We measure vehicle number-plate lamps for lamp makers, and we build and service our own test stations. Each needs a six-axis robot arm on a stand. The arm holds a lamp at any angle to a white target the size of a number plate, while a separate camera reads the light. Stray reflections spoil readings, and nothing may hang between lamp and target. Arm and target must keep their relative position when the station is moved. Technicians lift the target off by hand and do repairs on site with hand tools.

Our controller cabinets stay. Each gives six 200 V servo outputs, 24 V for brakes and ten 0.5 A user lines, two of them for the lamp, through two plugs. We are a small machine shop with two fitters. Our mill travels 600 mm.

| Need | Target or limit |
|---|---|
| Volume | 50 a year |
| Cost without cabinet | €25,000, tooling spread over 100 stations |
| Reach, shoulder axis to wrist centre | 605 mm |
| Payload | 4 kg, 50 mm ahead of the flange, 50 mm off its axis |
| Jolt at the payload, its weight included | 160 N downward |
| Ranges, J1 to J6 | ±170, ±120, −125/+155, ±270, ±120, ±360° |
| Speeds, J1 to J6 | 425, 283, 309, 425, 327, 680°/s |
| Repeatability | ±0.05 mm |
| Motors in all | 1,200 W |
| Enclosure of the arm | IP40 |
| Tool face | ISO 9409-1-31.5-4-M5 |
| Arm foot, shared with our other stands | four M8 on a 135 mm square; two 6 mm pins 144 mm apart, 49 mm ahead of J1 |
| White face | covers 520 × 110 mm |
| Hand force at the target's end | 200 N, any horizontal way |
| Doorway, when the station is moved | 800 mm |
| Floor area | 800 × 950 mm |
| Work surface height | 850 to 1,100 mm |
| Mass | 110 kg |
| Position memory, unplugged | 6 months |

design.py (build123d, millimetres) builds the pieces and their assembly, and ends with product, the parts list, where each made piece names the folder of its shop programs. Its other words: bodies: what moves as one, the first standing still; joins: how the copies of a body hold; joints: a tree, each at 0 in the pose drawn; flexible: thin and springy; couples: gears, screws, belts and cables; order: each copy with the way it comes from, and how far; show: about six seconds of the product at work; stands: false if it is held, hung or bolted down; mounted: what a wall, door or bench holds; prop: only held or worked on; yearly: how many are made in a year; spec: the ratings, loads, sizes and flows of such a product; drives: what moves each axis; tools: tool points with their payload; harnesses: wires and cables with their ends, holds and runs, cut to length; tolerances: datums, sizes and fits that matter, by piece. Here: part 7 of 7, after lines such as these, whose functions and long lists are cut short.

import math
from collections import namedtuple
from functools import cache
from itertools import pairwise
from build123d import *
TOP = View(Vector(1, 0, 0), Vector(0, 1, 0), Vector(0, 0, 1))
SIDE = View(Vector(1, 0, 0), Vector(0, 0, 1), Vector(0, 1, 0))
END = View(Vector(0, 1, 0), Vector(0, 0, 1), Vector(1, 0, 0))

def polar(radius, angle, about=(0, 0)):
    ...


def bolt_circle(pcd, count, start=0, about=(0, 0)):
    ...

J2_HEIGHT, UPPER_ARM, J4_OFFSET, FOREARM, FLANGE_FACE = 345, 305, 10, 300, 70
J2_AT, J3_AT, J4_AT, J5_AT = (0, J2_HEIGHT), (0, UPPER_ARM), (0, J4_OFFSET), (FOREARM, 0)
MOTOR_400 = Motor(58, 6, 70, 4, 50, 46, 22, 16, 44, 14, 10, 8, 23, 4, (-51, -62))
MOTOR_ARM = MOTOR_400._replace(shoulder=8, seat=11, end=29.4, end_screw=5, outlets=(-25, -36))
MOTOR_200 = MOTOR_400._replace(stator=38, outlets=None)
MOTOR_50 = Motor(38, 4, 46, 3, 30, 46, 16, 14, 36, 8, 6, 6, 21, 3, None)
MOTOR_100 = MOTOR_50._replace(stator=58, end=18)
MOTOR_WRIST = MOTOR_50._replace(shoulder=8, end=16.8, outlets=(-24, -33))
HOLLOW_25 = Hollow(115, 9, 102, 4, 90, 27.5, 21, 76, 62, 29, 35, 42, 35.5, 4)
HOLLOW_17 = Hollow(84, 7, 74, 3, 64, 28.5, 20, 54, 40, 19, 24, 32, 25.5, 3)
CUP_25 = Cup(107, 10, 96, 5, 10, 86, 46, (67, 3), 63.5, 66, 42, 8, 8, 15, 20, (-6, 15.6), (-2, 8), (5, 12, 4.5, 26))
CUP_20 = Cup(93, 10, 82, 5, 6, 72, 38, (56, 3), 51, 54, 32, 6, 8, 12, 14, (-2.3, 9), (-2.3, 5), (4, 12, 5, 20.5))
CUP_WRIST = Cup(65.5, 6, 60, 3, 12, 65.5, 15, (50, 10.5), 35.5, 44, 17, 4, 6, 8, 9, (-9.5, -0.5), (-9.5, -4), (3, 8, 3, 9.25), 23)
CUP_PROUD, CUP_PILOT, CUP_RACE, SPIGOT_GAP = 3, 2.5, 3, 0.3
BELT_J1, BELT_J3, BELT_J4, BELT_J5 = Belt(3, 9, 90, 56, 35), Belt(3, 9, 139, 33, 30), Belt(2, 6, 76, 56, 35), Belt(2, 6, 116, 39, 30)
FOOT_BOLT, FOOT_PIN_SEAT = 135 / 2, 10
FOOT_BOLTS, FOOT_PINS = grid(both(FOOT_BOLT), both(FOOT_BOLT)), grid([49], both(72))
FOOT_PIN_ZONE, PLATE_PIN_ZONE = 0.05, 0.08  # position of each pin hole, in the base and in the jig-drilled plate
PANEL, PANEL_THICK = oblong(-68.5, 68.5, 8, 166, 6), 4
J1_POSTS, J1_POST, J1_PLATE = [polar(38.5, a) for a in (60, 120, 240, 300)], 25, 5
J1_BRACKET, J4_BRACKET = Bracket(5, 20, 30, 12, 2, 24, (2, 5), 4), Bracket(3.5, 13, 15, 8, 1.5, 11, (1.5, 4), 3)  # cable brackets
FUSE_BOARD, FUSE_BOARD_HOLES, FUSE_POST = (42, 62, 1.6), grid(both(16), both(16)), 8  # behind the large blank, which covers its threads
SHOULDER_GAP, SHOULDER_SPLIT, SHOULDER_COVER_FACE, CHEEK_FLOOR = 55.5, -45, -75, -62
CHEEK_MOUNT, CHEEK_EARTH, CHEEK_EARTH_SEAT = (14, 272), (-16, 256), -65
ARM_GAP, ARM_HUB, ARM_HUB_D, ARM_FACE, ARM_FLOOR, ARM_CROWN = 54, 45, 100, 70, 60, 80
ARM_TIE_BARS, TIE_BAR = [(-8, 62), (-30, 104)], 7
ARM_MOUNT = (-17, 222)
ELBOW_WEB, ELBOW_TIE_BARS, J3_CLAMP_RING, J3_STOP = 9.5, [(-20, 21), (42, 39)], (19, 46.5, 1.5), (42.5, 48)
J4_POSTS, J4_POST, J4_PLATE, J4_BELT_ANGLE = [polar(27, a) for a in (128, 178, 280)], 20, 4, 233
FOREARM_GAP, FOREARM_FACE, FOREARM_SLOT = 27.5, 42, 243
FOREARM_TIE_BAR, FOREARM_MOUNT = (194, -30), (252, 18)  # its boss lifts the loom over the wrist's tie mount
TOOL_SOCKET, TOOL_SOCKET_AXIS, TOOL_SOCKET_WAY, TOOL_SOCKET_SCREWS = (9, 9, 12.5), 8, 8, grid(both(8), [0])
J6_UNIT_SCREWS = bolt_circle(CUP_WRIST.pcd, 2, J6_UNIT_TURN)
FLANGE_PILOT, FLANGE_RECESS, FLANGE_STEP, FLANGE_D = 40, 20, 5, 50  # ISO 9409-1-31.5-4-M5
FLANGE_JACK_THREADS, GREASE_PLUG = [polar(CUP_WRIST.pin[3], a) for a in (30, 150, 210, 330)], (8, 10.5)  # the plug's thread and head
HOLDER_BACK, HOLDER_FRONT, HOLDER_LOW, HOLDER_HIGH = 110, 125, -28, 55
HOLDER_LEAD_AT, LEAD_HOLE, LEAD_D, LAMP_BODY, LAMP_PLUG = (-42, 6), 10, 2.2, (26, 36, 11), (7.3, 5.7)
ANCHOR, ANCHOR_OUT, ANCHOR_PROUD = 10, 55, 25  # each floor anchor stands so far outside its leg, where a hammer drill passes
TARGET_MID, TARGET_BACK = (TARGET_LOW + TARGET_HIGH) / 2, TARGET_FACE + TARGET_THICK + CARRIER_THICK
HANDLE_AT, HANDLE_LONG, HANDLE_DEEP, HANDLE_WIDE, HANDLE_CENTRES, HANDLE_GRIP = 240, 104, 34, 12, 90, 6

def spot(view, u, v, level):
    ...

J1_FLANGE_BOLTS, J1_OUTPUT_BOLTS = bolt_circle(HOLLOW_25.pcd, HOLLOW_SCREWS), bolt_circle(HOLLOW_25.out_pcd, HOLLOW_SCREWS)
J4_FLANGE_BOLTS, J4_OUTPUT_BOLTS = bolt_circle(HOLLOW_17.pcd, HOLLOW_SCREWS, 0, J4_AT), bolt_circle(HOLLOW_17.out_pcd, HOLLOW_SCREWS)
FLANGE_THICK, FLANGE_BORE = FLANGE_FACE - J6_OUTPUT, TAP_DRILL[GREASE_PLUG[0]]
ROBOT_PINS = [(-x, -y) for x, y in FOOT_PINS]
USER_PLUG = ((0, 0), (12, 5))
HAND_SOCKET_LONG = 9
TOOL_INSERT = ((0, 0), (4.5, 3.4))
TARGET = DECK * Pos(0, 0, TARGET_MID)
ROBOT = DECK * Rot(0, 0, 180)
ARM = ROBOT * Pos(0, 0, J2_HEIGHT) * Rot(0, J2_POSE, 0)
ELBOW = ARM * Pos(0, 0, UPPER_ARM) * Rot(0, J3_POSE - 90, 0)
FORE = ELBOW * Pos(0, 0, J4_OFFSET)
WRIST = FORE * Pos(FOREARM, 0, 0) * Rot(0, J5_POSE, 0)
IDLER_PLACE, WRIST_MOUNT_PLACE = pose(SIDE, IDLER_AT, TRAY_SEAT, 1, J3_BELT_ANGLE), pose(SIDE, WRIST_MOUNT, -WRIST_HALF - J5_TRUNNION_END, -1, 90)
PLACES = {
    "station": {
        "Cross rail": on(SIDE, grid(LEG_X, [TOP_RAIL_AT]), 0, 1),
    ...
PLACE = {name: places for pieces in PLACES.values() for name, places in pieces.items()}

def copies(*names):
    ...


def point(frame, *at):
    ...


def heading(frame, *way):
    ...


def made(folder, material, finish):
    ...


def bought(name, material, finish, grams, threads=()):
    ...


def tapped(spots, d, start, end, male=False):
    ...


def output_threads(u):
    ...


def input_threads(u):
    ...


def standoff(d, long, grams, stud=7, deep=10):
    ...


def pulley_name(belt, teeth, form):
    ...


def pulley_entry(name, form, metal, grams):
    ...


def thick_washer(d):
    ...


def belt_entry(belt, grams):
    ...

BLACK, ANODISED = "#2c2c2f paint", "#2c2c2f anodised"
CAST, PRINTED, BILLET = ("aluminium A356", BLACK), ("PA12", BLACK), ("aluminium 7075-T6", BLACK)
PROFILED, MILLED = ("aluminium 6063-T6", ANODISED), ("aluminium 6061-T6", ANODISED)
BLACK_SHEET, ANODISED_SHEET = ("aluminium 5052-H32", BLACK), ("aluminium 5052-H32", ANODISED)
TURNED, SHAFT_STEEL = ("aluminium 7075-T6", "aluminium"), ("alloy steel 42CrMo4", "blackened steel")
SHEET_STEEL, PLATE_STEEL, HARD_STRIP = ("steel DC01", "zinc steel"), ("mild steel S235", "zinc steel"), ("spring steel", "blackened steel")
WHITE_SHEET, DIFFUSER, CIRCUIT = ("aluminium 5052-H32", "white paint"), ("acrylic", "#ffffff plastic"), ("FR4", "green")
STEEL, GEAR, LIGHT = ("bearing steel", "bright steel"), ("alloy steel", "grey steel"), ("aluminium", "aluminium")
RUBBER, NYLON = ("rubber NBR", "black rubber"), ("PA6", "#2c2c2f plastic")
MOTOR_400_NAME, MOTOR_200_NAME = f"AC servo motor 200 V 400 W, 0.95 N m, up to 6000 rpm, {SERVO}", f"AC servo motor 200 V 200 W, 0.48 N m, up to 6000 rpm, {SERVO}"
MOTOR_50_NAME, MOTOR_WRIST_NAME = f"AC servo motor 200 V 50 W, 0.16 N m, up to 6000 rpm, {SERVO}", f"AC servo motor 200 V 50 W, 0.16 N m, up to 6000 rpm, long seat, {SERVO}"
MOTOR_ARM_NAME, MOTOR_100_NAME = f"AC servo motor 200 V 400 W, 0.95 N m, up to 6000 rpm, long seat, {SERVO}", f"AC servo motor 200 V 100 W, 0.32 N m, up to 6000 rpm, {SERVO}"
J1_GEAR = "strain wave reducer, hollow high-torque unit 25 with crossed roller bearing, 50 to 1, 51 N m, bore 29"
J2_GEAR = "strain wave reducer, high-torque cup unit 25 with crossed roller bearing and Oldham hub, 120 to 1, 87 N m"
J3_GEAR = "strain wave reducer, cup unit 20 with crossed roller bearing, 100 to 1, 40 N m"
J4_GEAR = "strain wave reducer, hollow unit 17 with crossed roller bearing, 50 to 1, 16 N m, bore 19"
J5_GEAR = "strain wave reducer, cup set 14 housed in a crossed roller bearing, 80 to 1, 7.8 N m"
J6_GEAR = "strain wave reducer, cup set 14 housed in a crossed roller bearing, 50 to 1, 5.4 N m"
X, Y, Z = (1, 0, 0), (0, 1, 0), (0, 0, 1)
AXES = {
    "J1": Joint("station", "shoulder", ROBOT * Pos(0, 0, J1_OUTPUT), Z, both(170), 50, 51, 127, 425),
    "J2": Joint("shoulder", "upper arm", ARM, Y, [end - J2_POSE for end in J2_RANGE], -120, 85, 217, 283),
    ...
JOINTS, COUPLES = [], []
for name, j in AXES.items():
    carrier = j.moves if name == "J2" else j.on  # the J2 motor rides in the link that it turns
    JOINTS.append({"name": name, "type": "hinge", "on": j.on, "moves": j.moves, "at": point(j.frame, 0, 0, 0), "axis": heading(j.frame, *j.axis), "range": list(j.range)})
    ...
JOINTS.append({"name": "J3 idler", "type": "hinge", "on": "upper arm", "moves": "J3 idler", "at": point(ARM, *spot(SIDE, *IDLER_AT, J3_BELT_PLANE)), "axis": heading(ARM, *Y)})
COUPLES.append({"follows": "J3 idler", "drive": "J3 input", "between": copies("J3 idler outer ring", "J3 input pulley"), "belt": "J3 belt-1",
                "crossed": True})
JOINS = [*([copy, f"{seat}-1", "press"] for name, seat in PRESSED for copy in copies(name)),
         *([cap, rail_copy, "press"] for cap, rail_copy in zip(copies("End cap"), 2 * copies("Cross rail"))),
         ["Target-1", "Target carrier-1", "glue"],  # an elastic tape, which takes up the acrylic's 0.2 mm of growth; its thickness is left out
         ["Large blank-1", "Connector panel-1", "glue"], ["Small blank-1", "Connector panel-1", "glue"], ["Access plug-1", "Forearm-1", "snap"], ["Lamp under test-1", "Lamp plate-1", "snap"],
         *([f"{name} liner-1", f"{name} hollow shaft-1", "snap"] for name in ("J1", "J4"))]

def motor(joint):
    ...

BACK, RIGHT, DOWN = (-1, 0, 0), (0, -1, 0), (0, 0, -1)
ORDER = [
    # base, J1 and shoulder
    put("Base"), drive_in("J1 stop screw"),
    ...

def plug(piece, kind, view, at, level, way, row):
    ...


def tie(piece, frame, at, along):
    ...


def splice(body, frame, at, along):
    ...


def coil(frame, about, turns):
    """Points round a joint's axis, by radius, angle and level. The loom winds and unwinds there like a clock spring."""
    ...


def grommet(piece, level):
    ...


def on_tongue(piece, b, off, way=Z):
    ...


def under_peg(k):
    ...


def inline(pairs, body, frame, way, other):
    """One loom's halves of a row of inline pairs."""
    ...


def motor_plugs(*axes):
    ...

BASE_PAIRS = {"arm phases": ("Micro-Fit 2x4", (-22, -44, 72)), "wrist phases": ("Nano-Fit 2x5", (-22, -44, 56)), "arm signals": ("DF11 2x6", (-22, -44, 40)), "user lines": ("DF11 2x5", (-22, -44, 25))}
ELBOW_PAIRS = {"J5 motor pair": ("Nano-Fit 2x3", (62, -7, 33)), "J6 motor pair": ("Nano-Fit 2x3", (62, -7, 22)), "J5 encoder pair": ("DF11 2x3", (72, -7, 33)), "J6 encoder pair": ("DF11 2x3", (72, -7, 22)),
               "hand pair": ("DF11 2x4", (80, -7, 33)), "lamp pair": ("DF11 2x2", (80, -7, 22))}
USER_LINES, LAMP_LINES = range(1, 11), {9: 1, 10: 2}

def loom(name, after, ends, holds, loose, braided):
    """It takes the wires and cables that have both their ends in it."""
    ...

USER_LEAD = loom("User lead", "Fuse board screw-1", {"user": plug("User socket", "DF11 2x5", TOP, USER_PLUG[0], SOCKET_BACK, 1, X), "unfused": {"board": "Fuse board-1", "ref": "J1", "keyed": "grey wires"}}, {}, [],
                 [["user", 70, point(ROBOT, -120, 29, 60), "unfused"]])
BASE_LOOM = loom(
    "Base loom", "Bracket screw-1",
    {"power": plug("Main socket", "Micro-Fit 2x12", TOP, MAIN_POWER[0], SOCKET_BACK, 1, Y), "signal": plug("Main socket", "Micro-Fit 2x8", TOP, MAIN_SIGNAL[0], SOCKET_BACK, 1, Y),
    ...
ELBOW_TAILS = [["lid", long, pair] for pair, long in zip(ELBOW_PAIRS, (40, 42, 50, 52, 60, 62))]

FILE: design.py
ARM_LOOM = loom(
    "Arm loom", "J4 motor screw-1",
    {**inline(BASE_PAIRS, "station", ROBOT, X, "Base loom"), **motor_plugs("J2", "J3", "J4"), **inline(ELBOW_PAIRS, "elbow", ELBOW, RIGHT, "Forearm loom"),
     "shoulder earth": {"on": "Shoulder earth screw-1", "by": "ring M4", "at": point(ROBOT, *spot(SIDE, *CHEEK_EARTH, CHEEK_EARTH_SEAT)), "out": heading(ROBOT, *Z), "row": heading(ROBOT, *RIGHT)},
     "backup": {"board": "Backup board-1", "ref": "J1"}, "arm splices": splice("upper arm", ARM, (-36, 34, 84), Y), "elbow splices": splice("elbow", ELBOW, (30, -28, 16), X)},
    {"base": on_tongue("Base cable bracket", J1_BRACKET, 4, DOWN),
     "shoulder": on_tongue("Shoulder cable bracket", J1_BRACKET, 4),
     "cheek": tie("Shoulder tie mount", ROBOT, (CHEEK_MOUNT[0], CHEEK_FLOOR - 10, CHEEK_MOUNT[1]), Z),
     "barrel": tie("J2 motor brake", ARM, (0, -36, MOTOR_ARM.body / 2 + 4.3), Y),
     "low bar": tie("Upper arm", ARM, (ARM_TIE_BARS[0][0] - 8, 0, ARM_TIE_BARS[0][1] + 3), Y),
     "high bar": tie("Upper arm", ARM, (ARM_TIE_BARS[1][0] + 7.3, -18, ARM_TIE_BARS[1][1]), RIGHT),
     "tine": tie("Arm tie mount", ARM, (ARM_MOUNT[0], -ARM_FLOOR - 9.5, ARM_MOUNT[1]), Z),
     "elbow": tie("Elbow", ELBOW, (ELBOW_TIE_BARS[0][0] + 5, -28, ELBOW_TIE_BARS[0][1] - 5.5), Y),
     "lid": under_peg(1)},
    [["base", 185, point(ROBOT, 0, 0, 140), "shoulder"],
     ["cheek", 312, *coil(ROBOT, J2_AT, [(36, -20, -84), (34, 70, -87), (31, 160, -85), (29, 250, -80), (29, 340, -71), (32, 60, -58)]), "barrel"],
     ["tine", 345, *coil(ARM, J3_AT, [(36, 315, -69), (34, 45, -69), (32, 120, -69), (24, 200, -67), (10, 280, -52)]), "elbow"]],
    [*([pair, long, point(ROBOT, x, -24, 26), "base"] for pair, long, x in zip(BASE_PAIRS, (120, 100, 85, 70), (28, 20, 12, 4))),
     ["shoulder", 125, point(ROBOT, 12, -12, 236), point(ROBOT, 22, -48, 238), "cheek"], ["shoulder earth", 70, point(ROBOT, -6, -76, 292), "cheek"],
     ["barrel", 60, "low bar", 85, point(ARM, -20, 20, 84), "high bar"], ["arm splices", 80, "low bar"],
     ["J2 motor", 50, "low bar"], ["J2 encoder", 110, "low bar"], ["backup", 90, point(ARM, -57, 29, 75), "low bar"],
     ["J3 motor", 75, point(ARM, -28, -46, 128), "high bar"], ["J3 encoder", 70, point(ARM, -34, -42, 128), "high bar"],
     ["high bar", 145, point(ARM, -12, -50, 140), point(ARM, -15, -68, 185), "tine"],
     ["J4 motor", 55, point(ELBOW, -22, -12, -4), "elbow"], ["J4 encoder", 65, point(ELBOW, -22, -10, -6), "elbow"],
     ["elbow", 65, point(ELBOW, 0, -15, 24), "lid"], ["elbow splices", 58, "elbow"], *ELBOW_TAILS])
WRIST_BEND = point(WRIST, 7, -46, -15)
FOREARM_LOOM = loom(
    "Forearm loom", "Wrist tie mount screw-1",
    {**inline(ELBOW_PAIRS, "elbow", ELBOW, Y, "Arm loom"), **motor_plugs("J5", "J6"),
     "hand": plug("Hand socket", "DF11 2x5", TOP, USER_PLUG[0], -HAND_SOCKET_LONG, -1, X), "tool": plug("Tool socket", "JST ZH 2", TOP, TOOL_INSERT[0], 0, -1, X)},
    {"lid": under_peg(2),
     "J4 rear": under_peg(0),
     "J4 front": on_tongue("J4 cable bracket", J4_BRACKET, 3.4),
     "forearm": tie("Forearm", FORE, (FOREARM_TIE_BAR[0] - 6.4, FOREARM_TIE_BAR[1], 6), Z),
     "tray": tie("Forearm tie mount", FORE, (FOREARM_MOUNT[0], -FOREARM_FACE - 7.5, FOREARM_MOUNT[1]), X),
     "wrist": tie("Wrist tie mount", WRIST * WRIST_MOUNT_PLACE, (0, 0, 7.5), X)},
    [["J4 rear", 214, point(FORE, 90, 0, 0), point(FORE, 165, 0, 0), "J4 front"],
     ["tray", 200, *coil(FORE, J5_AT, [(27, 100, -50), (26, 10, -51), (23, 280, -49), (21, 190, -47), (18, 100, -46)]), "wrist"],
     ["J6 motor", 50, WRIST_BEND, "wrist"], ["J6 encoder", 55, WRIST_BEND, "wrist"], ["wrist", 80, WRIST_BEND, point(WRIST, 0, -22, 9), "tool"]],
    [*ELBOW_TAILS, ["lid", 108, point(ELBOW, 8, -5, 33), point(ELBOW, -24, -19, 30), point(ELBOW, -41, -11, 21), "J4 rear"],
     ["J4 front", 65, point(FORE, 194, -6, -8), point(FORE, 190, -22, -14), "forearm"], ["forearm", 84, point(FORE, 215, -44, 25), "tray"],
     ["J5 motor", 65, point(FORE, 204, -57, -6), "forearm"], ["J5 encoder", 78, point(FORE, 202, -56, 10), "forearm"], ["hand", 90, point(FORE, 190, 12, 20), "forearm"]])
# The lamp's lead, two fine-stranded wires in a braid, lies round the spacer in four slack turns: five at one end of J6, three at the other. It comes off with the holder.
LAMP_COIL = [point(WRIST, 68 + 1.4 * k, *polar(28, 200 + 60 * k)) for k in range(23)]
TOOL_CONTACTS = {1: "brown", 3: "blue"}  # a three-pole M5 plug to IEC 61076-2-105 has the contacts 1, 3 and 4
LAMP_LEAD = {"name": "Lamp lead", "after": "Lamp under test-1",
             "ends": {"wrist": plug("Tool socket", "M5 3", SIDE, (0, TOOL_SOCKET_AXIS), TOOL_SOCKET[1] / 2, 1, X), "lamp": plug("Lamp under test", "JST XH 2", END, (0, -LAMP_BODY[2] / 2), -LAMP_BODY[0] / 2, -1, Y)},
             "holds": {"ledge": tie("Tool tie mount", PLACE["Tool tie mount"][0], (0, 0, 6.6), X), "holder": {**grommet("Holder lead grommet", -1), "after": "Holder lead grommet-1"}},
             "runs": [{"cover": "braid", "via": ["wrist", 70, point(WRIST, 10, 21, 37), point(WRIST, 23, 0, 36), "ledge",
                                                 830, point(WRIST, 57, -25, 25), *LAMP_COIL, point(WRIST, 108, *HOLDER_LEAD_AT), "holder", 80, "lamp"]}],
             "wires": [[f"HAND{k}", f"wrist.{contact}", f"lamp.{pin}", f"AWG26 PTFE flex {colour}", 0.5] for (k, pin), (contact, colour) in zip(LAMP_LINES.items(), TOOL_CONTACTS.items())]}
HARNESSES = [USER_LEAD, BASE_LOOM, ARM_LOOM, FOREARM_LOOM, LAMP_LEAD]

product = {
    "name": "Number-plate lamp test station with a six-axis arm",
    "yearly": 50,  # a measuring station built to order
    "pieces": {
        "Cross rail": made("cross_rail", *PROFILED),
        "Side rail": made("side_rail", *PROFILED),
        "Low cross rail": made("low_cross_rail", *PROFILED),
        "Leg": made("leg", *PROFILED),
        "Near brace": made("near_brace", *PROFILED),
        "Far brace": made("far_brace", *PROFILED),
        "Rear brace": made("rear_brace", *PROFILED),
        "Side rail screw": {"bought": "ISO7380 M8x20", "finish": "blackened steel"},
        "Low rail screw": {"bought": "ISO7380 M8x20", "finish": "blackened steel"},
        "Leg screw": {"bought": "ISO7380 M8x20", "finish": "blackened steel"},
        "Brace screw": {"bought": "ISO10642 M6x20", "finish": "blackened steel"},
        "Slot nut": bought("T-slot nut, slot 8, M6", "mild steel", "zinc steel", 10, tapped([(0, 0)], 6, 1, -5.4)),
        "End cap": bought("profile end cap 80 x 80", *NYLON, 22),
        "Foot plate": made("foot_plate", *MILLED),
        "Foot plate screw": {"bought": "ISO4762 M8x25", "finish": "blackened steel"},
        "Levelling foot": bought("levelling foot 76, M12 x 55", "steel and PA6", "black plastic", 160, tapped([(0, 0)], 12, 80, 25, male=True)),
        "Foot lock nut": {"bought": "ISO4035 M12"},
        "Floor bracket": made("floor_bracket", "mild steel S235", BLACK),
        "Floor bracket nut": bought("T-slot nut, slot 8, M8", "mild steel", "zinc steel", 9, tapped([(0, 0)], 8, 1, -5.4)),
        "Floor bracket washer": {"bought": "ISO7089 M8", "finish": "blackened steel"},
        "Floor bracket screw": {"bought": "ISO4762 M8x16", "finish": "blackened steel"},
        "Floor anchor": bought("wedge anchor for concrete, M10 x 90, 7 kN", "steel", "zinc steel", 15, tapped([(0, 0)], ANCHOR, ANCHOR_PROUD, 0, male=True)),
        "Anchor washer": {"bought": "ISO7089 M10"},
        "Anchor nut": {"bought": "ISO4032 M10"},
        "Common plate": made("common_plate", *MILLED),
        "Plate screw": {"bought": "ISO7380 M8x12", "finish": "blackened steel"},
        "Post foot": made("post_foot", *MILLED),
        "Near post side": made("near_post_side", *MILLED),
        "Far post side": made("far_post_side", *MILLED),
        "Post web": made("post_web", *MILLED),
        "Post foot screw": {"bought": "ISO4762 M6x20", "finish": "blackened steel"},
        "Post side screw": {"bought": "ISO4762 M6x20", "finish": "blackened steel"},
        "Web screw": {"bought": "ISO4762 M6x25", "finish": "blackened steel"},
        "Post head": made("post_head", *MILLED),
        "Head screw": {"bought": "ISO4762 M6x20", "finish": "blackened steel"},
        "Target pin": bought("shoulder screw ISO 7379, 6 x 10, M5", "steel", "blackened steel", 6, tapped([(0, 0)], 5, 0, -9.5, male=True)),
        "Target carrier": made("target_carrier", *WHITE_SHEET),
        "Target": made("target", *DIFFUSER),
        "Handle": bought("bow handle, 90 mm centres, counterbored for M4", "aluminium", "black paint", 36),
        "Handle screw": {"bought": "ISO4762 M4x12", "finish": "blackened steel"},
        "Target thumb screw": bought("knurled thumb screw DIN 464, M6 x 25", "steel", "blackened steel", 30, tapped([(0, 0)], 6, 0, -25, male=True)),
        "Base": made("base", *CAST),
        "Foot washer": {"bought": "ISO7089 M8", "finish": "blackened steel"},
        "Foot screw": {"bought": "ISO4762 M8x30", "finish": "blackened steel"},
        "Locating pin": {"bought": "ISO2338 6x20"},
        "Diamond pin": bought("diamond locating pin 6 x 20, hardened", *STEEL, 3.5),
        "J1 stop screw": {"bought": "ISO4762 M8x12", "finish": "blackened steel"},
        "Bottom cover": made("bottom_cover", *SHEET_STEEL),
        "Bottom cover screw": {"bought": "ISO7380 M3x8", "finish": "blackened steel"},
        "Connector panel": made("connector_panel", *BLACK_SHEET),
        "Panel screw": {"bought": "ISO7380 M4x10", "finish": "blackened steel"},
        "Large blank": made("large_blank", *BLACK_SHEET),
        "Small blank": made("small_blank", *BLACK_SHEET),
        "Main socket": bought("heavy-duty bulkhead socket with lever, 40 poles, 250 V 10 A", "aluminium and PC", "dark grey paint", 210),
        "Main socket screw": {"bought": "ISO7380 M4x8", "finish": "blackened steel"},
        "User socket": bought("round flange socket with cap, 10 poles, 50 V 1 A", "aluminium and PBT", "dark grey paint", 60),
        "Data port cap": bought("blanking cap for a 26 mm flange", *NYLON, 4),
        "Socket screw": {"bought": "ISO7380 M3x6", "finish": "blackened steel"},
        "Air port plug": bought("screw plug M8", "brass", "nickel", 6, tapped([(0, 0)], 8, 0, -5, male=True)),
        "Option plug": bought("screw plug M10, head 22", *NYLON, 2, tapped([(0, 0)], 10, 0, -5, male=True)),
        "Earth screw": {"bought": "ISO7380 M5x12"},
        "Earth nut": {"bought": "ISO7040 M5"},
        "Fuse board standoff": standoff(3, FUSE_POST, 1.5, PANEL_THICK, 5),
        "Fuse board": made("fuse_board", *CIRCUIT),
        "Fuse board screw": {"bought": "ISO7380 M3x6", "finish": "blackened steel"},
        "J1 reducer housing": bought(J1_GEAR, *GEAR, 1428, tapped(J1_POSTS, HOLLOW_25.post_screw, -HOLLOW_25.depth, 8 - HOLLOW_25.depth)),
        "J1 flexspline": bought(J1_GEAR, *STEEL, 420, tapped(J1_OUTPUT_BOLTS, HOLLOW_25.screw, HOLLOW_25.face, HOLLOW_25.face - 9)),
        "J1 wave generator": bought(J1_GEAR, *STEEL, 200, input_threads(HOLLOW_25)),
        "J1 input pulley": bought(pulley_name(BELT_J1, BELT_J1.driven, "ring form, one flange"), *LIGHT, 45),
        "J1 pulley screw": {"bought": "ISO4762 M3x16"},
        "J1 flange screw": {"bought": "ISO4762 M4x20", "finish": "blackened steel"},
        "J1 seal": bought("rotary shaft seal 100 x 120 x 10, NBR", *RUBBER, 55),
        "J1 standoff": standoff(4, J1_POST, 7),
        "J1 motor plate": made("j1_motor_plate", *PLATE_STEEL),
        "J1 plate screw": {"bought": "ISO4762 M4x12", "finish": "blackened steel"},
        "J1 tail bearing outer ring": bought("sealed ball bearing 6705, 25 x 32 x 4", *STEEL, 4.2),
        "J1 tail bearing inner ring": bought("sealed ball bearing 6705, 25 x 32 x 4", *STEEL, 2.8),
        "J1 motor stator": bought(MOTOR_400_NAME, "aluminium, silicon steel and copper", "black paint", 780),
        "J1 motor brake": bought(MOTOR_400_NAME, "steel and copper", "zinc steel", 360),
        "J1 motor encoder": bought(MOTOR_400_NAME, "PBT-GF30", "white plastic", 60),
        "J1 motor rotor": bought(MOTOR_400_NAME, *STEEL, 240, tapped([(0, 0)], MOTOR_400.end_screw, MOTOR_400.end, MOTOR_400.end - 9)),
        "J1 motor screw": {"bought": "ISO4762 M4x12", "finish": "blackened steel"},
        "Panel cable bracket": made("cable_bracket", *PLATE_STEEL),
        "J1 motor pulley": pulley_entry("J1 motor", "long hub, one flange", LIGHT, 28),
        "J1 motor set screw": {"bought": "ISO4026 M3x4"},
        "J1 belt": belt_entry(BELT_J1, 5.5),
        "J1 shaft end washer": thick_washer(4),
        "J1 shaft end screw": {"bought": "ISO7380 M4x8"},
        "Bracket standoff": standoff(4, J1_POST, 7),
        "Base cable bracket": made("cable_bracket", *PLATE_STEEL),
        "Bracket screw": {"bought": "ISO4762 M4x6", "finish": "blackened steel"},
        "Shoulder": made("shoulder", *CAST),
        "Shoulder cheek": made("shoulder_cheek", *CAST),
        "J1 hollow shaft": made("j1_hollow_shaft", *TURNED),
        "J1 liner": {**bought("slit PTFE cable sleeve 21 x 0.5, 90 long, flared", "PTFE", "white plastic", 6.5), "flexible": True},
        "J1 wear sleeve": bought("wear sleeve for a shaft seal, hard and ground, 100 x 11.5", "stainless steel", "bright steel", 14),
        "Shoulder cable bracket": made("cable_bracket", *PLATE_STEEL),
        "J1 output screw": {"bought": "ISO4762 M4x20", "finish": "blackened steel"},
        "Shoulder cheek screw": {"bought": "ISO4762 M5x16", "finish": "blackened steel"},
        "Shoulder cheek pin": {"bought": "ISO2338 4x10"},
        "J2 clamp ring": made("j2_clamp_ring", *HARD_STRIP),
        "J2 output screw": {"bought": "ISO4762 M8x16", "finish": "blackened steel"},
        "J2 buffer": made("j2_buffer", "PA6", "white plastic"),
        "J2 buffer screw": {"bought": "ISO4762 M3x16", "finish": "blackened steel"},
        "Shoulder cap": made("shoulder_cap", *PRINTED),
        "Shoulder cover": made("shoulder_cover", *PRINTED),
        "Saddle cover": made("saddle_cover", *PRINTED),
        "Shoulder cap screw": {"bought": "ISO7380 M3x8", "finish": "blackened steel"},
        "Shoulder cover screw": {"bought": "ISO7380 M3x8", "finish": "blackened steel"},
        "Saddle cover screw": {"bought": "ISO7380 M3x8", "finish": "blackened steel"},
        "Shoulder tie mount": bought("screw-on cable tie mount 15 x 9.5", *NYLON, 0.6),
        "Shoulder tie mount screw": {"bought": "ISO7380 M3x5", "finish": "blackened steel"},
        "Shoulder earth screw": {"bought": "ISO7380 M4x6"},
        "Upper arm": made("upper_arm", *CAST),
        "Arm cheek": made("arm_cheek", *CAST),
        "J2 motor stator": bought(MOTOR_ARM_NAME, "aluminium, silicon steel and copper", "black paint", 780),
        "J2 motor brake": bought(MOTOR_ARM_NAME, "steel and copper", "zinc steel", 360),
        "J2 motor encoder": bought(MOTOR_ARM_NAME, "PBT-GF30", "white plastic", 60),
        "J2 motor rotor": bought(MOTOR_ARM_NAME, *STEEL, 245, tapped([(0, 0)], MOTOR_ARM.end_screw, MOTOR_ARM.end, MOTOR_ARM.end - 9)),
        "J2 motor screw": {"bought": "ISO4762 M4x12", "finish": "blackened steel"},
        "J2 seal": bought("rotary shaft seal 14 x 22 x 4, NBR", *RUBBER, 2),
        "J2 reducer housing": bought(J2_GEAR, *GEAR, 930),
        "J2 flexspline": bought(J2_GEAR, *STEEL, 350, output_threads(CUP_25)),
        "J2 output pin": {"bought": "ISO2338 5x12"},
        "J2 wave generator": bought(J2_GEAR, *STEEL, 230),
        "J2 O-ring": {"bought": "ORING 70x1.5"},
        "J2 sealing cap": bought("sealing cap 20 x 4, NBR", *RUBBER, 2),
        "J2 shaft end washer": thick_washer(5),
        "J2 shaft end screw": {"bought": "ISO7380 M5x10"},
        "J2 flange screw": {"bought": "ISO4762 M5x20", "finish": "blackened steel"},
        "J2 stop dog": made("j2_stop_dog", *SHAFT_STEEL),
        "J2 dog screw": {"bought": "ISO4762 M5x50", "finish": "blackened steel"},
        "J2 trunnion": made("j2_trunnion", *TURNED),
        "J2 trunnion screw": {"bought": "ISO4762 M4x12", "finish": "blackened steel"},
        "J2 bearing outer ring": bought("sealed ball bearing 6816, 80 x 100 x 10", *STEEL, 90),
        "J2 bearing inner ring": bought("sealed ball bearing 6816, 80 x 100 x 10", *STEEL, 60),
        "J3 motor stator": bought(MOTOR_200_NAME, "aluminium, silicon steel and copper", "black paint", 590),
        "J3 motor brake": bought(MOTOR_200_NAME, "steel and copper", "zinc steel", 340),
        "J3 motor encoder": bought(MOTOR_200_NAME, "PBT-GF30", "white plastic", 60),
        "J3 motor rotor": bought(MOTOR_200_NAME, *STEEL, 190, tapped([(0, 0)], MOTOR_200.end_screw, MOTOR_200.end, MOTOR_200.end - 9)),
        "J3 motor screw": {"bought": "ISO4762 M4x12", "finish": "blackened steel"},
        "J3 motor pulley": pulley_entry("J3 motor", "long hub, one flange", LIGHT, 22),
        "J3 motor set screw": {"bought": "ISO4026 M3x4"},
        "J3 belt": belt_entry(BELT_J3, 8),
        "J3 shaft end washer": thick_washer(4),
        "J3 shaft end screw": {"bought": "ISO7380 M4x8"},
        "J3 idler eccentric": made("j3_idler_eccentric", *SHAFT_STEEL),
        "J3 idler outer ring": bought("sealed ball bearing 6904, 20 x 37 x 9", *STEEL, 22),
        "J3 idler inner ring": bought("sealed ball bearing 6904, 20 x 37 x 9", *STEEL, 15),
        "J3 idler screw": {"bought": "ISO4762 M5x20", "finish": "blackened steel"},
        "J3 reducer housing": bought(J3_GEAR, *GEAR, 660, tapped(bolt_circle(CUP_20.pcd, CUP_20.count), CUP_20.screw, 0, CUP_20.thick)),
        "J3 flexspline": bought(J3_GEAR, *STEEL, 200, output_threads(CUP_20)),
        "J3 output pin": {"bought": "ISO2338 4x12"},
        "J3 wave generator": bought(J3_GEAR, *STEEL, 120),
        "J3 O-ring": {"bought": "ORING 60x1.5"},
        "J3 flange washer": {"bought": "ISO7089 M5", "finish": "blackened steel"},
        "J3 flange screw": {"bought": "ISO4762 M5x16", "finish": "blackened steel"},
        "J3 input bearing outer ring": bought("sealed ball bearing 6800, 10 x 19 x 5", *STEEL, 3),
        "J3 input bearing inner ring": bought("sealed ball bearing 6800, 10 x 19 x 5", *STEEL, 2),
        "J3 tail bearing outer ring": bought("sealed ball bearing 687, 7 x 14 x 5", *STEEL, 1.8),
        "J3 tail bearing inner ring": bought("sealed ball bearing 687, 7 x 14 x 5", *STEEL, 1.2),
        "J3 end ring": bought("ground spacer for the outer ring of a ball bearing of 14, 1 thick, in steps of 0.02", *STEEL, 0.4),
        "J3 bearing outer ring": bought("sealed ball bearing 6810, 50 x 65 x 7", *STEEL, 31.2),
        "J3 bearing inner ring": bought("sealed ball bearing 6810, 50 x 65 x 7", *STEEL, 20.8),
        "Arm cheek screw": {"bought": "ISO4762 M5x16", "finish": "blackened steel"},
        "Arm cheek pin": {"bought": "ISO2338 4x10"},

        "Left arm cover": made("left_arm_cover", *PRINTED),
        "Right arm cover": made("right_arm_cover", *PRINTED),
        "Battery hatch": made("battery_hatch", *PRINTED),
        "Left arm cover screw": {"bought": "ISO7380 M3x8", "finish": "blackened steel"},
        "Right arm cover screw": {"bought": "ISO7380 M3x8", "finish": "blackened steel"},
        "Battery hatch screw": {"bought": "ISO7380 M3x8", "finish": "blackened steel"},
        "Backup board": made("backup_board", *CIRCUIT),
        "Board screw": {"bought": "ISO7380 M3x8", "finish": "blackened steel"},
        "Arm tie mount": bought("screw-on cable tie mount 15 x 9.5", *NYLON, 0.6),
        "Arm tie mount screw": {"bought": "ISO7380 M3x5", "finish": "blackened steel"},
        "J3 input shaft": made("j3_input_shaft", *SHAFT_STEEL),
        "J3 shim ring": bought("shim ring 10 x 14 x 1", *STEEL, 0.6),
        "J3 input pulley": pulley_entry("J3 input", "short hub, one flange", GEAR, 58),
        "J3 input set screw": {"bought": "ISO4026 M3x4"},
        "J3 input end washer": thick_washer(4),
        "J3 input end screw": {"bought": "ISO7380 M4x8"},
        "Elbow": made("elbow", *CAST),
        "J3 trunnion": made("j3_trunnion", *TURNED),
        "J3 trunnion screw": {"bought": "ISO10642 M3x8", "finish": "blackened steel"},
        "J3 stop pin": bought("dowel pin ISO 8734, 8 x 16, hardened and ground", *STEEL, 6.2),
        "J3 clamp ring": made("j3_clamp_ring", *HARD_STRIP),
        "J3 output screw": {"bought": "ISO7380 M6x14", "finish": "blackened steel"},
        "Elbow rear cover": made("elbow_rear_cover", *PRINTED),
        "Elbow top cover": made("elbow_top_cover", *PRINTED),
        "Elbow rear cover screw": {"bought": "ISO7380 M3x8", "finish": "blackened steel"},
        "Elbow top cover screw": {"bought": "ISO7380 M3x8", "finish": "blackened steel"},
        "J4 reducer housing": bought(J4_GEAR, *GEAR, 680, tapped(J4_POSTS, HOLLOW_17.post_screw, -HOLLOW_17.depth, 8 - HOLLOW_17.depth)),
        "J4 flexspline": bought(J4_GEAR, *STEEL, 200, tapped(J4_OUTPUT_BOLTS, HOLLOW_17.screw, HOLLOW_17.face, HOLLOW_17.face - 9)),
        "J4 wave generator": bought(J4_GEAR, *STEEL, 100, input_threads(HOLLOW_17)),
        "J4 input pulley": bought(pulley_name(BELT_J4, BELT_J4.driven, "ring form, one flange"), *LIGHT, 14),
        "J4 pulley screw": {"bought": "ISO4762 M3x12"},
        "J4 flange screw": {"bought": "ISO4762 M3x12", "finish": "blackened steel"},
        "J4 seal": bought("rotary shaft seal 72 x 86 x 7, NBR", *RUBBER, 22),
        "J4 standoff": standoff(3, J4_POST, 4),
        "J4 motor plate": made("j4_motor_plate", *PLATE_STEEL),
        "J4 plate screw": {"bought": "ISO4762 M3x10", "finish": "blackened steel"},
        "J4 tail bearing outer ring": bought("sealed ball bearing 6703, 17 x 23 x 4", *STEEL, 2.4),
        "J4 tail bearing inner ring": bought("sealed ball bearing 6703, 17 x 23 x 4", *STEEL, 1.6),
        "J4 motor stator": bought(MOTOR_100_NAME, "aluminium, silicon steel and copper", "black paint", 340),
        "J4 motor brake": bought(MOTOR_100_NAME, "steel and copper", "zinc steel", 130),
        "J4 motor encoder": bought(MOTOR_100_NAME, "PBT-GF30", "white plastic", 30),
        "J4 motor rotor": bought(MOTOR_100_NAME, *STEEL, 95, tapped([(0, 0)], MOTOR_100.end_screw, MOTOR_100.end, MOTOR_100.end - 9)),
        "J4 motor screw": {"bought": "ISO4762 M3x8", "finish": "blackened steel"},
        "J4 motor pulley": pulley_entry("J4 motor", "long hub, one flange", LIGHT, 10),
        "J4 motor set screw": {"bought": "ISO4026 M3x4"},
        "J4 belt": belt_entry(BELT_J4, 1.3),
        "J4 shaft end washer": thick_washer(3),
        "J4 shaft end screw": {"bought": "ISO7380 M3x8"},
        "Forearm": made("forearm", *CAST),
        "J4 hollow shaft": made("j4_hollow_shaft", *TURNED),
        "J4 liner": {**bought("slit PTFE cable sleeve 14 x 0.5, 80 long, flared", "PTFE", "white plastic", 4), "flexible": True},
        "J4 wear sleeve": bought("wear sleeve for a shaft seal, hard and ground, 72 x 8.5", "stainless steel", "bright steel", 7),
        "J4 cable bracket": made("j4_cable_bracket", *SHEET_STEEL),
        "J4 output screw": {"bought": "ISO4762 M3x16", "finish": "blackened steel"},
        "Access plug": bought("rubber blanking plug for a 50 mm hole in a 4 mm wall", *RUBBER, 6),
        "J5 motor stator": bought(MOTOR_50_NAME, "aluminium, silicon steel and copper", "black paint", 250),
        "J5 motor brake": bought(MOTOR_50_NAME, "steel and copper", "zinc steel", 130),
        "J5 motor encoder": bought(MOTOR_50_NAME, "PBT-GF30", "white plastic", 30),
        "J5 motor rotor": bought(MOTOR_50_NAME, *STEEL, 70, tapped([(0, 0)], MOTOR_50.end_screw, MOTOR_50.end, MOTOR_50.end - 9)),
        "J5 motor screw": {"bought": "ISO4762 M3x10", "finish": "blackened steel"},
        "J5 motor pulley": pulley_entry("J5 motor", "long hub, one flange", LIGHT, 10),
        "J5 motor set screw": {"bought": "ISO4026 M3x4"},
        "J5 belt": belt_entry(BELT_J5, 2),
        "J5 shaft end washer": thick_washer(3),
        "J5 shaft end screw": {"bought": "ISO7380 M3x8"},
        "J5 reducer housing": bought(J5_GEAR, *GEAR, 290),
        "J5 flexspline": bought(J5_GEAR, *STEEL, 70),
        "J5 output pin": {"bought": "ISO2338 3x8"},
        "J5 wave generator": bought(J5_GEAR, *STEEL, 33),
        "J5 O-ring": {"bought": "ORING 51x1"},
        "J5 bearing cap": made("j5_bearing_cap", *TURNED),
        "J5 flange screw": {"bought": "ISO4762 M3x20", "finish": "blackened steel"},
        "J5 input bearing outer ring": bought("sealed ball bearing MR128, 8 x 12 x 3.5", *STEEL, 0.6),
        "J5 input bearing inner ring": bought("sealed ball bearing MR128, 8 x 12 x 3.5", *STEEL, 0.4),
        "J5 tail bearing outer ring": bought("sealed ball bearing MR95, 5 x 9 x 3", *STEEL, 0.4),
        "J5 tail bearing inner ring": bought("sealed ball bearing MR95, 5 x 9 x 3", *STEEL, 0.2),
        "J5 end ring": bought("ground spacer for the outer ring of a ball bearing of 9, 1 thick, in steps of 0.02", *STEEL, 0.15),
        "J5 bearing outer ring": bought("sealed ball bearing 6808, 40 x 52 x 7", *STEEL, 20),
        "J5 bearing inner ring": bought("sealed ball bearing 6808, 40 x 52 x 7", *STEEL, 13),
        "Left forearm cover": made("left_forearm_cover", *PRINTED),
        "Right forearm cover": made("right_forearm_cover", *PRINTED),
        "Left forearm cover screw": {"bought": "ISO7380 M3x8", "finish": "blackened steel"},
        "Right forearm cover screw": {"bought": "ISO7380 M3x8", "finish": "blackened steel"},
        "Forearm tie mount": bought("screw-on cable tie mount 15 x 9.5", *NYLON, 0.6),
        "Forearm tie mount screw": {"bought": "ISO7380 M3x5", "finish": "blackened steel"},
        "Hand socket": bought("round socket with a 26 mm flange and cap, 10 poles, 50 V 1 A", "brass and PBT", "black plastic", 20),
        "Hand socket screw": {"bought": "ISO7380 M3x8", "finish": "blackened steel"},
        "Hand air plug": bought("screw plug M5", "steel", "blackened steel", 1.5, tapped([(0, 0)], 5, 0, -4, male=True)),
        "J5 input shaft": made("j5_input_shaft", *SHAFT_STEEL),
        "J5 shim ring": bought("shim ring 8 x 10 x 1", *STEEL, 0.2),
        "J5 input pulley": pulley_entry("J5 input", "short hub, one flange", GEAR, 24),
        "J5 input set screw": {"bought": "ISO4026 M3x4"},
        "J5 input end washer": thick_washer(3),
        "J5 input end screw": {"bought": "ISO7380 M3x8"},
        "Wrist": made("wrist", *BILLET),
        "J5 trunnion": made("j5_trunnion", *TURNED),
        "J5 trunnion screw": {"bought": "ISO4762 M3x16", "finish": "blackened steel"},
        "Wrist tie mount": bought("screw-on cable tie mount 15 x 9.5", *NYLON, 0.6),
        "Wrist tie mount screw": {"bought": "ISO7380 M3x5", "finish": "blackened steel"},
        "Tool socket": bought("angled flange socket M5, 3 poles, 60 V 1 A", "brass and PBT", "black plastic", 3),
        "Tool socket screw": {"bought": "ISO7380 M3x8", "finish": "blackened steel"},
        "Tool tie mount": bought("screw-on cable tie mount 15 x 9.5", *NYLON, 0.6),
        "Tool tie mount screw": {"bought": "ISO7380 M3x6", "finish": "blackened steel"},
        "J5 output screw": {"bought": "ISO4762 M4x12", "finish": "blackened steel"},
        "J6 motor stator": bought(MOTOR_WRIST_NAME, "aluminium, silicon steel and copper", "black paint", 250),
        "J6 motor brake": bought(MOTOR_WRIST_NAME, "steel and copper", "zinc steel", 130),
        "J6 motor encoder": bought(MOTOR_WRIST_NAME, "PBT-GF30", "white plastic", 30),
        "J6 motor rotor": bought(MOTOR_WRIST_NAME, *STEEL, 68, tapped([(0, 0)], MOTOR_WRIST.end_screw, MOTOR_WRIST.end, MOTOR_WRIST.end - 9)),
        "J6 motor screw": {"bought": "ISO4762 M3x10", "finish": "blackened steel"},
        "J6 seal": bought("rotary shaft seal 8 x 15 x 3, NBR", *RUBBER, 1),
        "J6 reducer housing": bought(J6_GEAR, "alloy steel", "blackened steel", 250, tapped(J6_UNIT_SCREWS, 3, CUP_WRIST.length - CUP_PROUD, CUP_WRIST.length - CUP_PROUD - 10)),
        "J6 flexspline": bought(J6_GEAR, *STEEL, 70),
        "J6 output pin": {"bought": "ISO2338 3x8"},
        "J6 wave generator": bought(J6_GEAR, *STEEL, 35),
        "J6 O-ring": {"bought": "ORING 37x1.5"},
        "J6 shaft end washer": thick_washer(3),
        "J6 shaft end screw": {"bought": "ISO7380 M3x8"},
        "J6 ring screw": {"bought": "ISO4762 M3x20", "finish": "blackened steel"},
        "J6 unit screw": {"bought": "ISO4762 M3x8", "finish": "blackened steel"},
        "Wrist wire cover": made("wrist_wire_cover", *BLACK_SHEET),
        "Wrist wire cover screw": {"bought": "ISO4762 M2.5x6", "finish": "blackened steel"},
        "Wrist cap": made("wrist_cap", *PRINTED),
        "Wrist cap screw": {"bought": "ISO7380 M3x8", "finish": "blackened steel"},
        "Tool flange": made("tool_flange", *SHAFT_STEEL),
        "Tool flange screw": {"bought": "ISO4762 M4x12", "finish": "blackened steel"},
        "Grease plug": bought("sealing screw plug M8, flat head with cross recess", "steel", "zinc steel", 2, tapped([(0, 0)], GREASE_PLUG[0], 0, FLANGE_STEP - FLANGE_THICK, male=True)),
        "Tool pin": {"bought": "ISO2338 5x10"},
        "Holder spacer": made("holder_spacer", *MILLED),
        "Holder back plate": made("holder_back_plate", *MILLED),
        "Holder screw": {"bought": "ISO4762 M5x50", "finish": "blackened steel"},
        "Holder lead grommet": bought("slit rubber cable grommet for a 10 mm hole, grips 2 to 3", *RUBBER, 0.6),
        "Left gusset": made("left_gusset", *ANODISED_SHEET),
        "Right gusset": made("right_gusset", *ANODISED_SHEET),
        "Left gusset screw": {"bought": "ISO10642 M4x16", "finish": "blackened steel"},
        "Right gusset screw": {"bought": "ISO10642 M4x16", "finish": "blackened steel"},
        "Lamp plate": made("lamp_plate", *ANODISED_SHEET),
        "Lamp plate screw": {"bought": "ISO10642 M3x8", "finish": "blackened steel"},
        "Lamp under test": {**bought("number-plate lamp 12 V 1 W, the sample under test", "PC", "white plastic", 10), "prop": True},
    },
    "bodies": {body: copies(*pieces) for body, pieces in PLACES.items()},
    "joins": JOINS,
    "joints": JOINTS,
    "couples": COUPLES,
    "drives": [{"joint": name, "by": copies(*motor(name)[:2]), "rated": j.rated, "peak": j.peak, "speed": j.speed, "brake": True} for name, j in AXES.items()],
    "tools": [{"on": "Tool flange-1", "at": point(WRIST, FLANGE_FACE, 0, 0), "payload_kg": 4}],
    "harnesses": HARNESSES,
    "order": ORDER,
    "tolerances": {"Base": {"features": [{"at": [*at, FOOT_PIN_SEAT / 2], "size": "H7", "position": FOOT_PIN_ZONE} for at in FOOT_PINS]},
                   "Common plate": {"features": [{"at": [*at, -FOOT_PIN_SEAT / 2], "size": "H7", "position": PLATE_PIN_ZONE} for at in ROBOT_PINS]}},
    "stands": False,  # it is bolted to the floor
    "mounted": copies("Floor bracket", "Floor anchor"),
    "show": [{"move": {"J2": 45, "J3": -18, "J5": 23}, "seconds": 1.2},
             {"move": {"J1": -29, "J2": 52, "J3": -25, "J4": 35, "J5": 32, "J6": -53}, "seconds": 1},
             {"move": {"J1": 0, "J2": 45, "J3": -18, "J4": 0, "J5": 23, "J6": 0}, "seconds": 0.8},
             {"move": {"J1": 29, "J2": 52, "J3": -25, "J4": -35, "J5": 32, "J6": 53}, "seconds": 0.8},
             {"move": {"J1": 0, "J2": 15, "J3": -40, "J4": 0, "J5": 25, "J6": 180}, "seconds": 1.2},
             {"move": {"J6": -180}, "seconds": 1},
             {"move": {"J2": 0, "J3": 0, "J5": 0, "J6": 0}, "seconds": 1.2}],
    "spec": {"grams": 90000,  # the arm's 28 kg, and an estimate of 62 kg for frame, plate, post, target and holder
             "volts": 200, "watts": 1200, "ip": 40, "mates": [["Tool flange-1", "PCD 31.5"]],
             "loads": [{"on": "Holder back plate-1", "newtons": 160, "way": list(DOWN), "at": point(WRIST, HOLDER_FRONT, 0, 0)},  # the payload at 4 g
                       {"on": "Target carrier-1", "newtons": 200, "way": list(BACK), "at": point(TARGET, TARGET_BACK, HANDLE_AT, 0)}]},  # a hand at the target's end
}
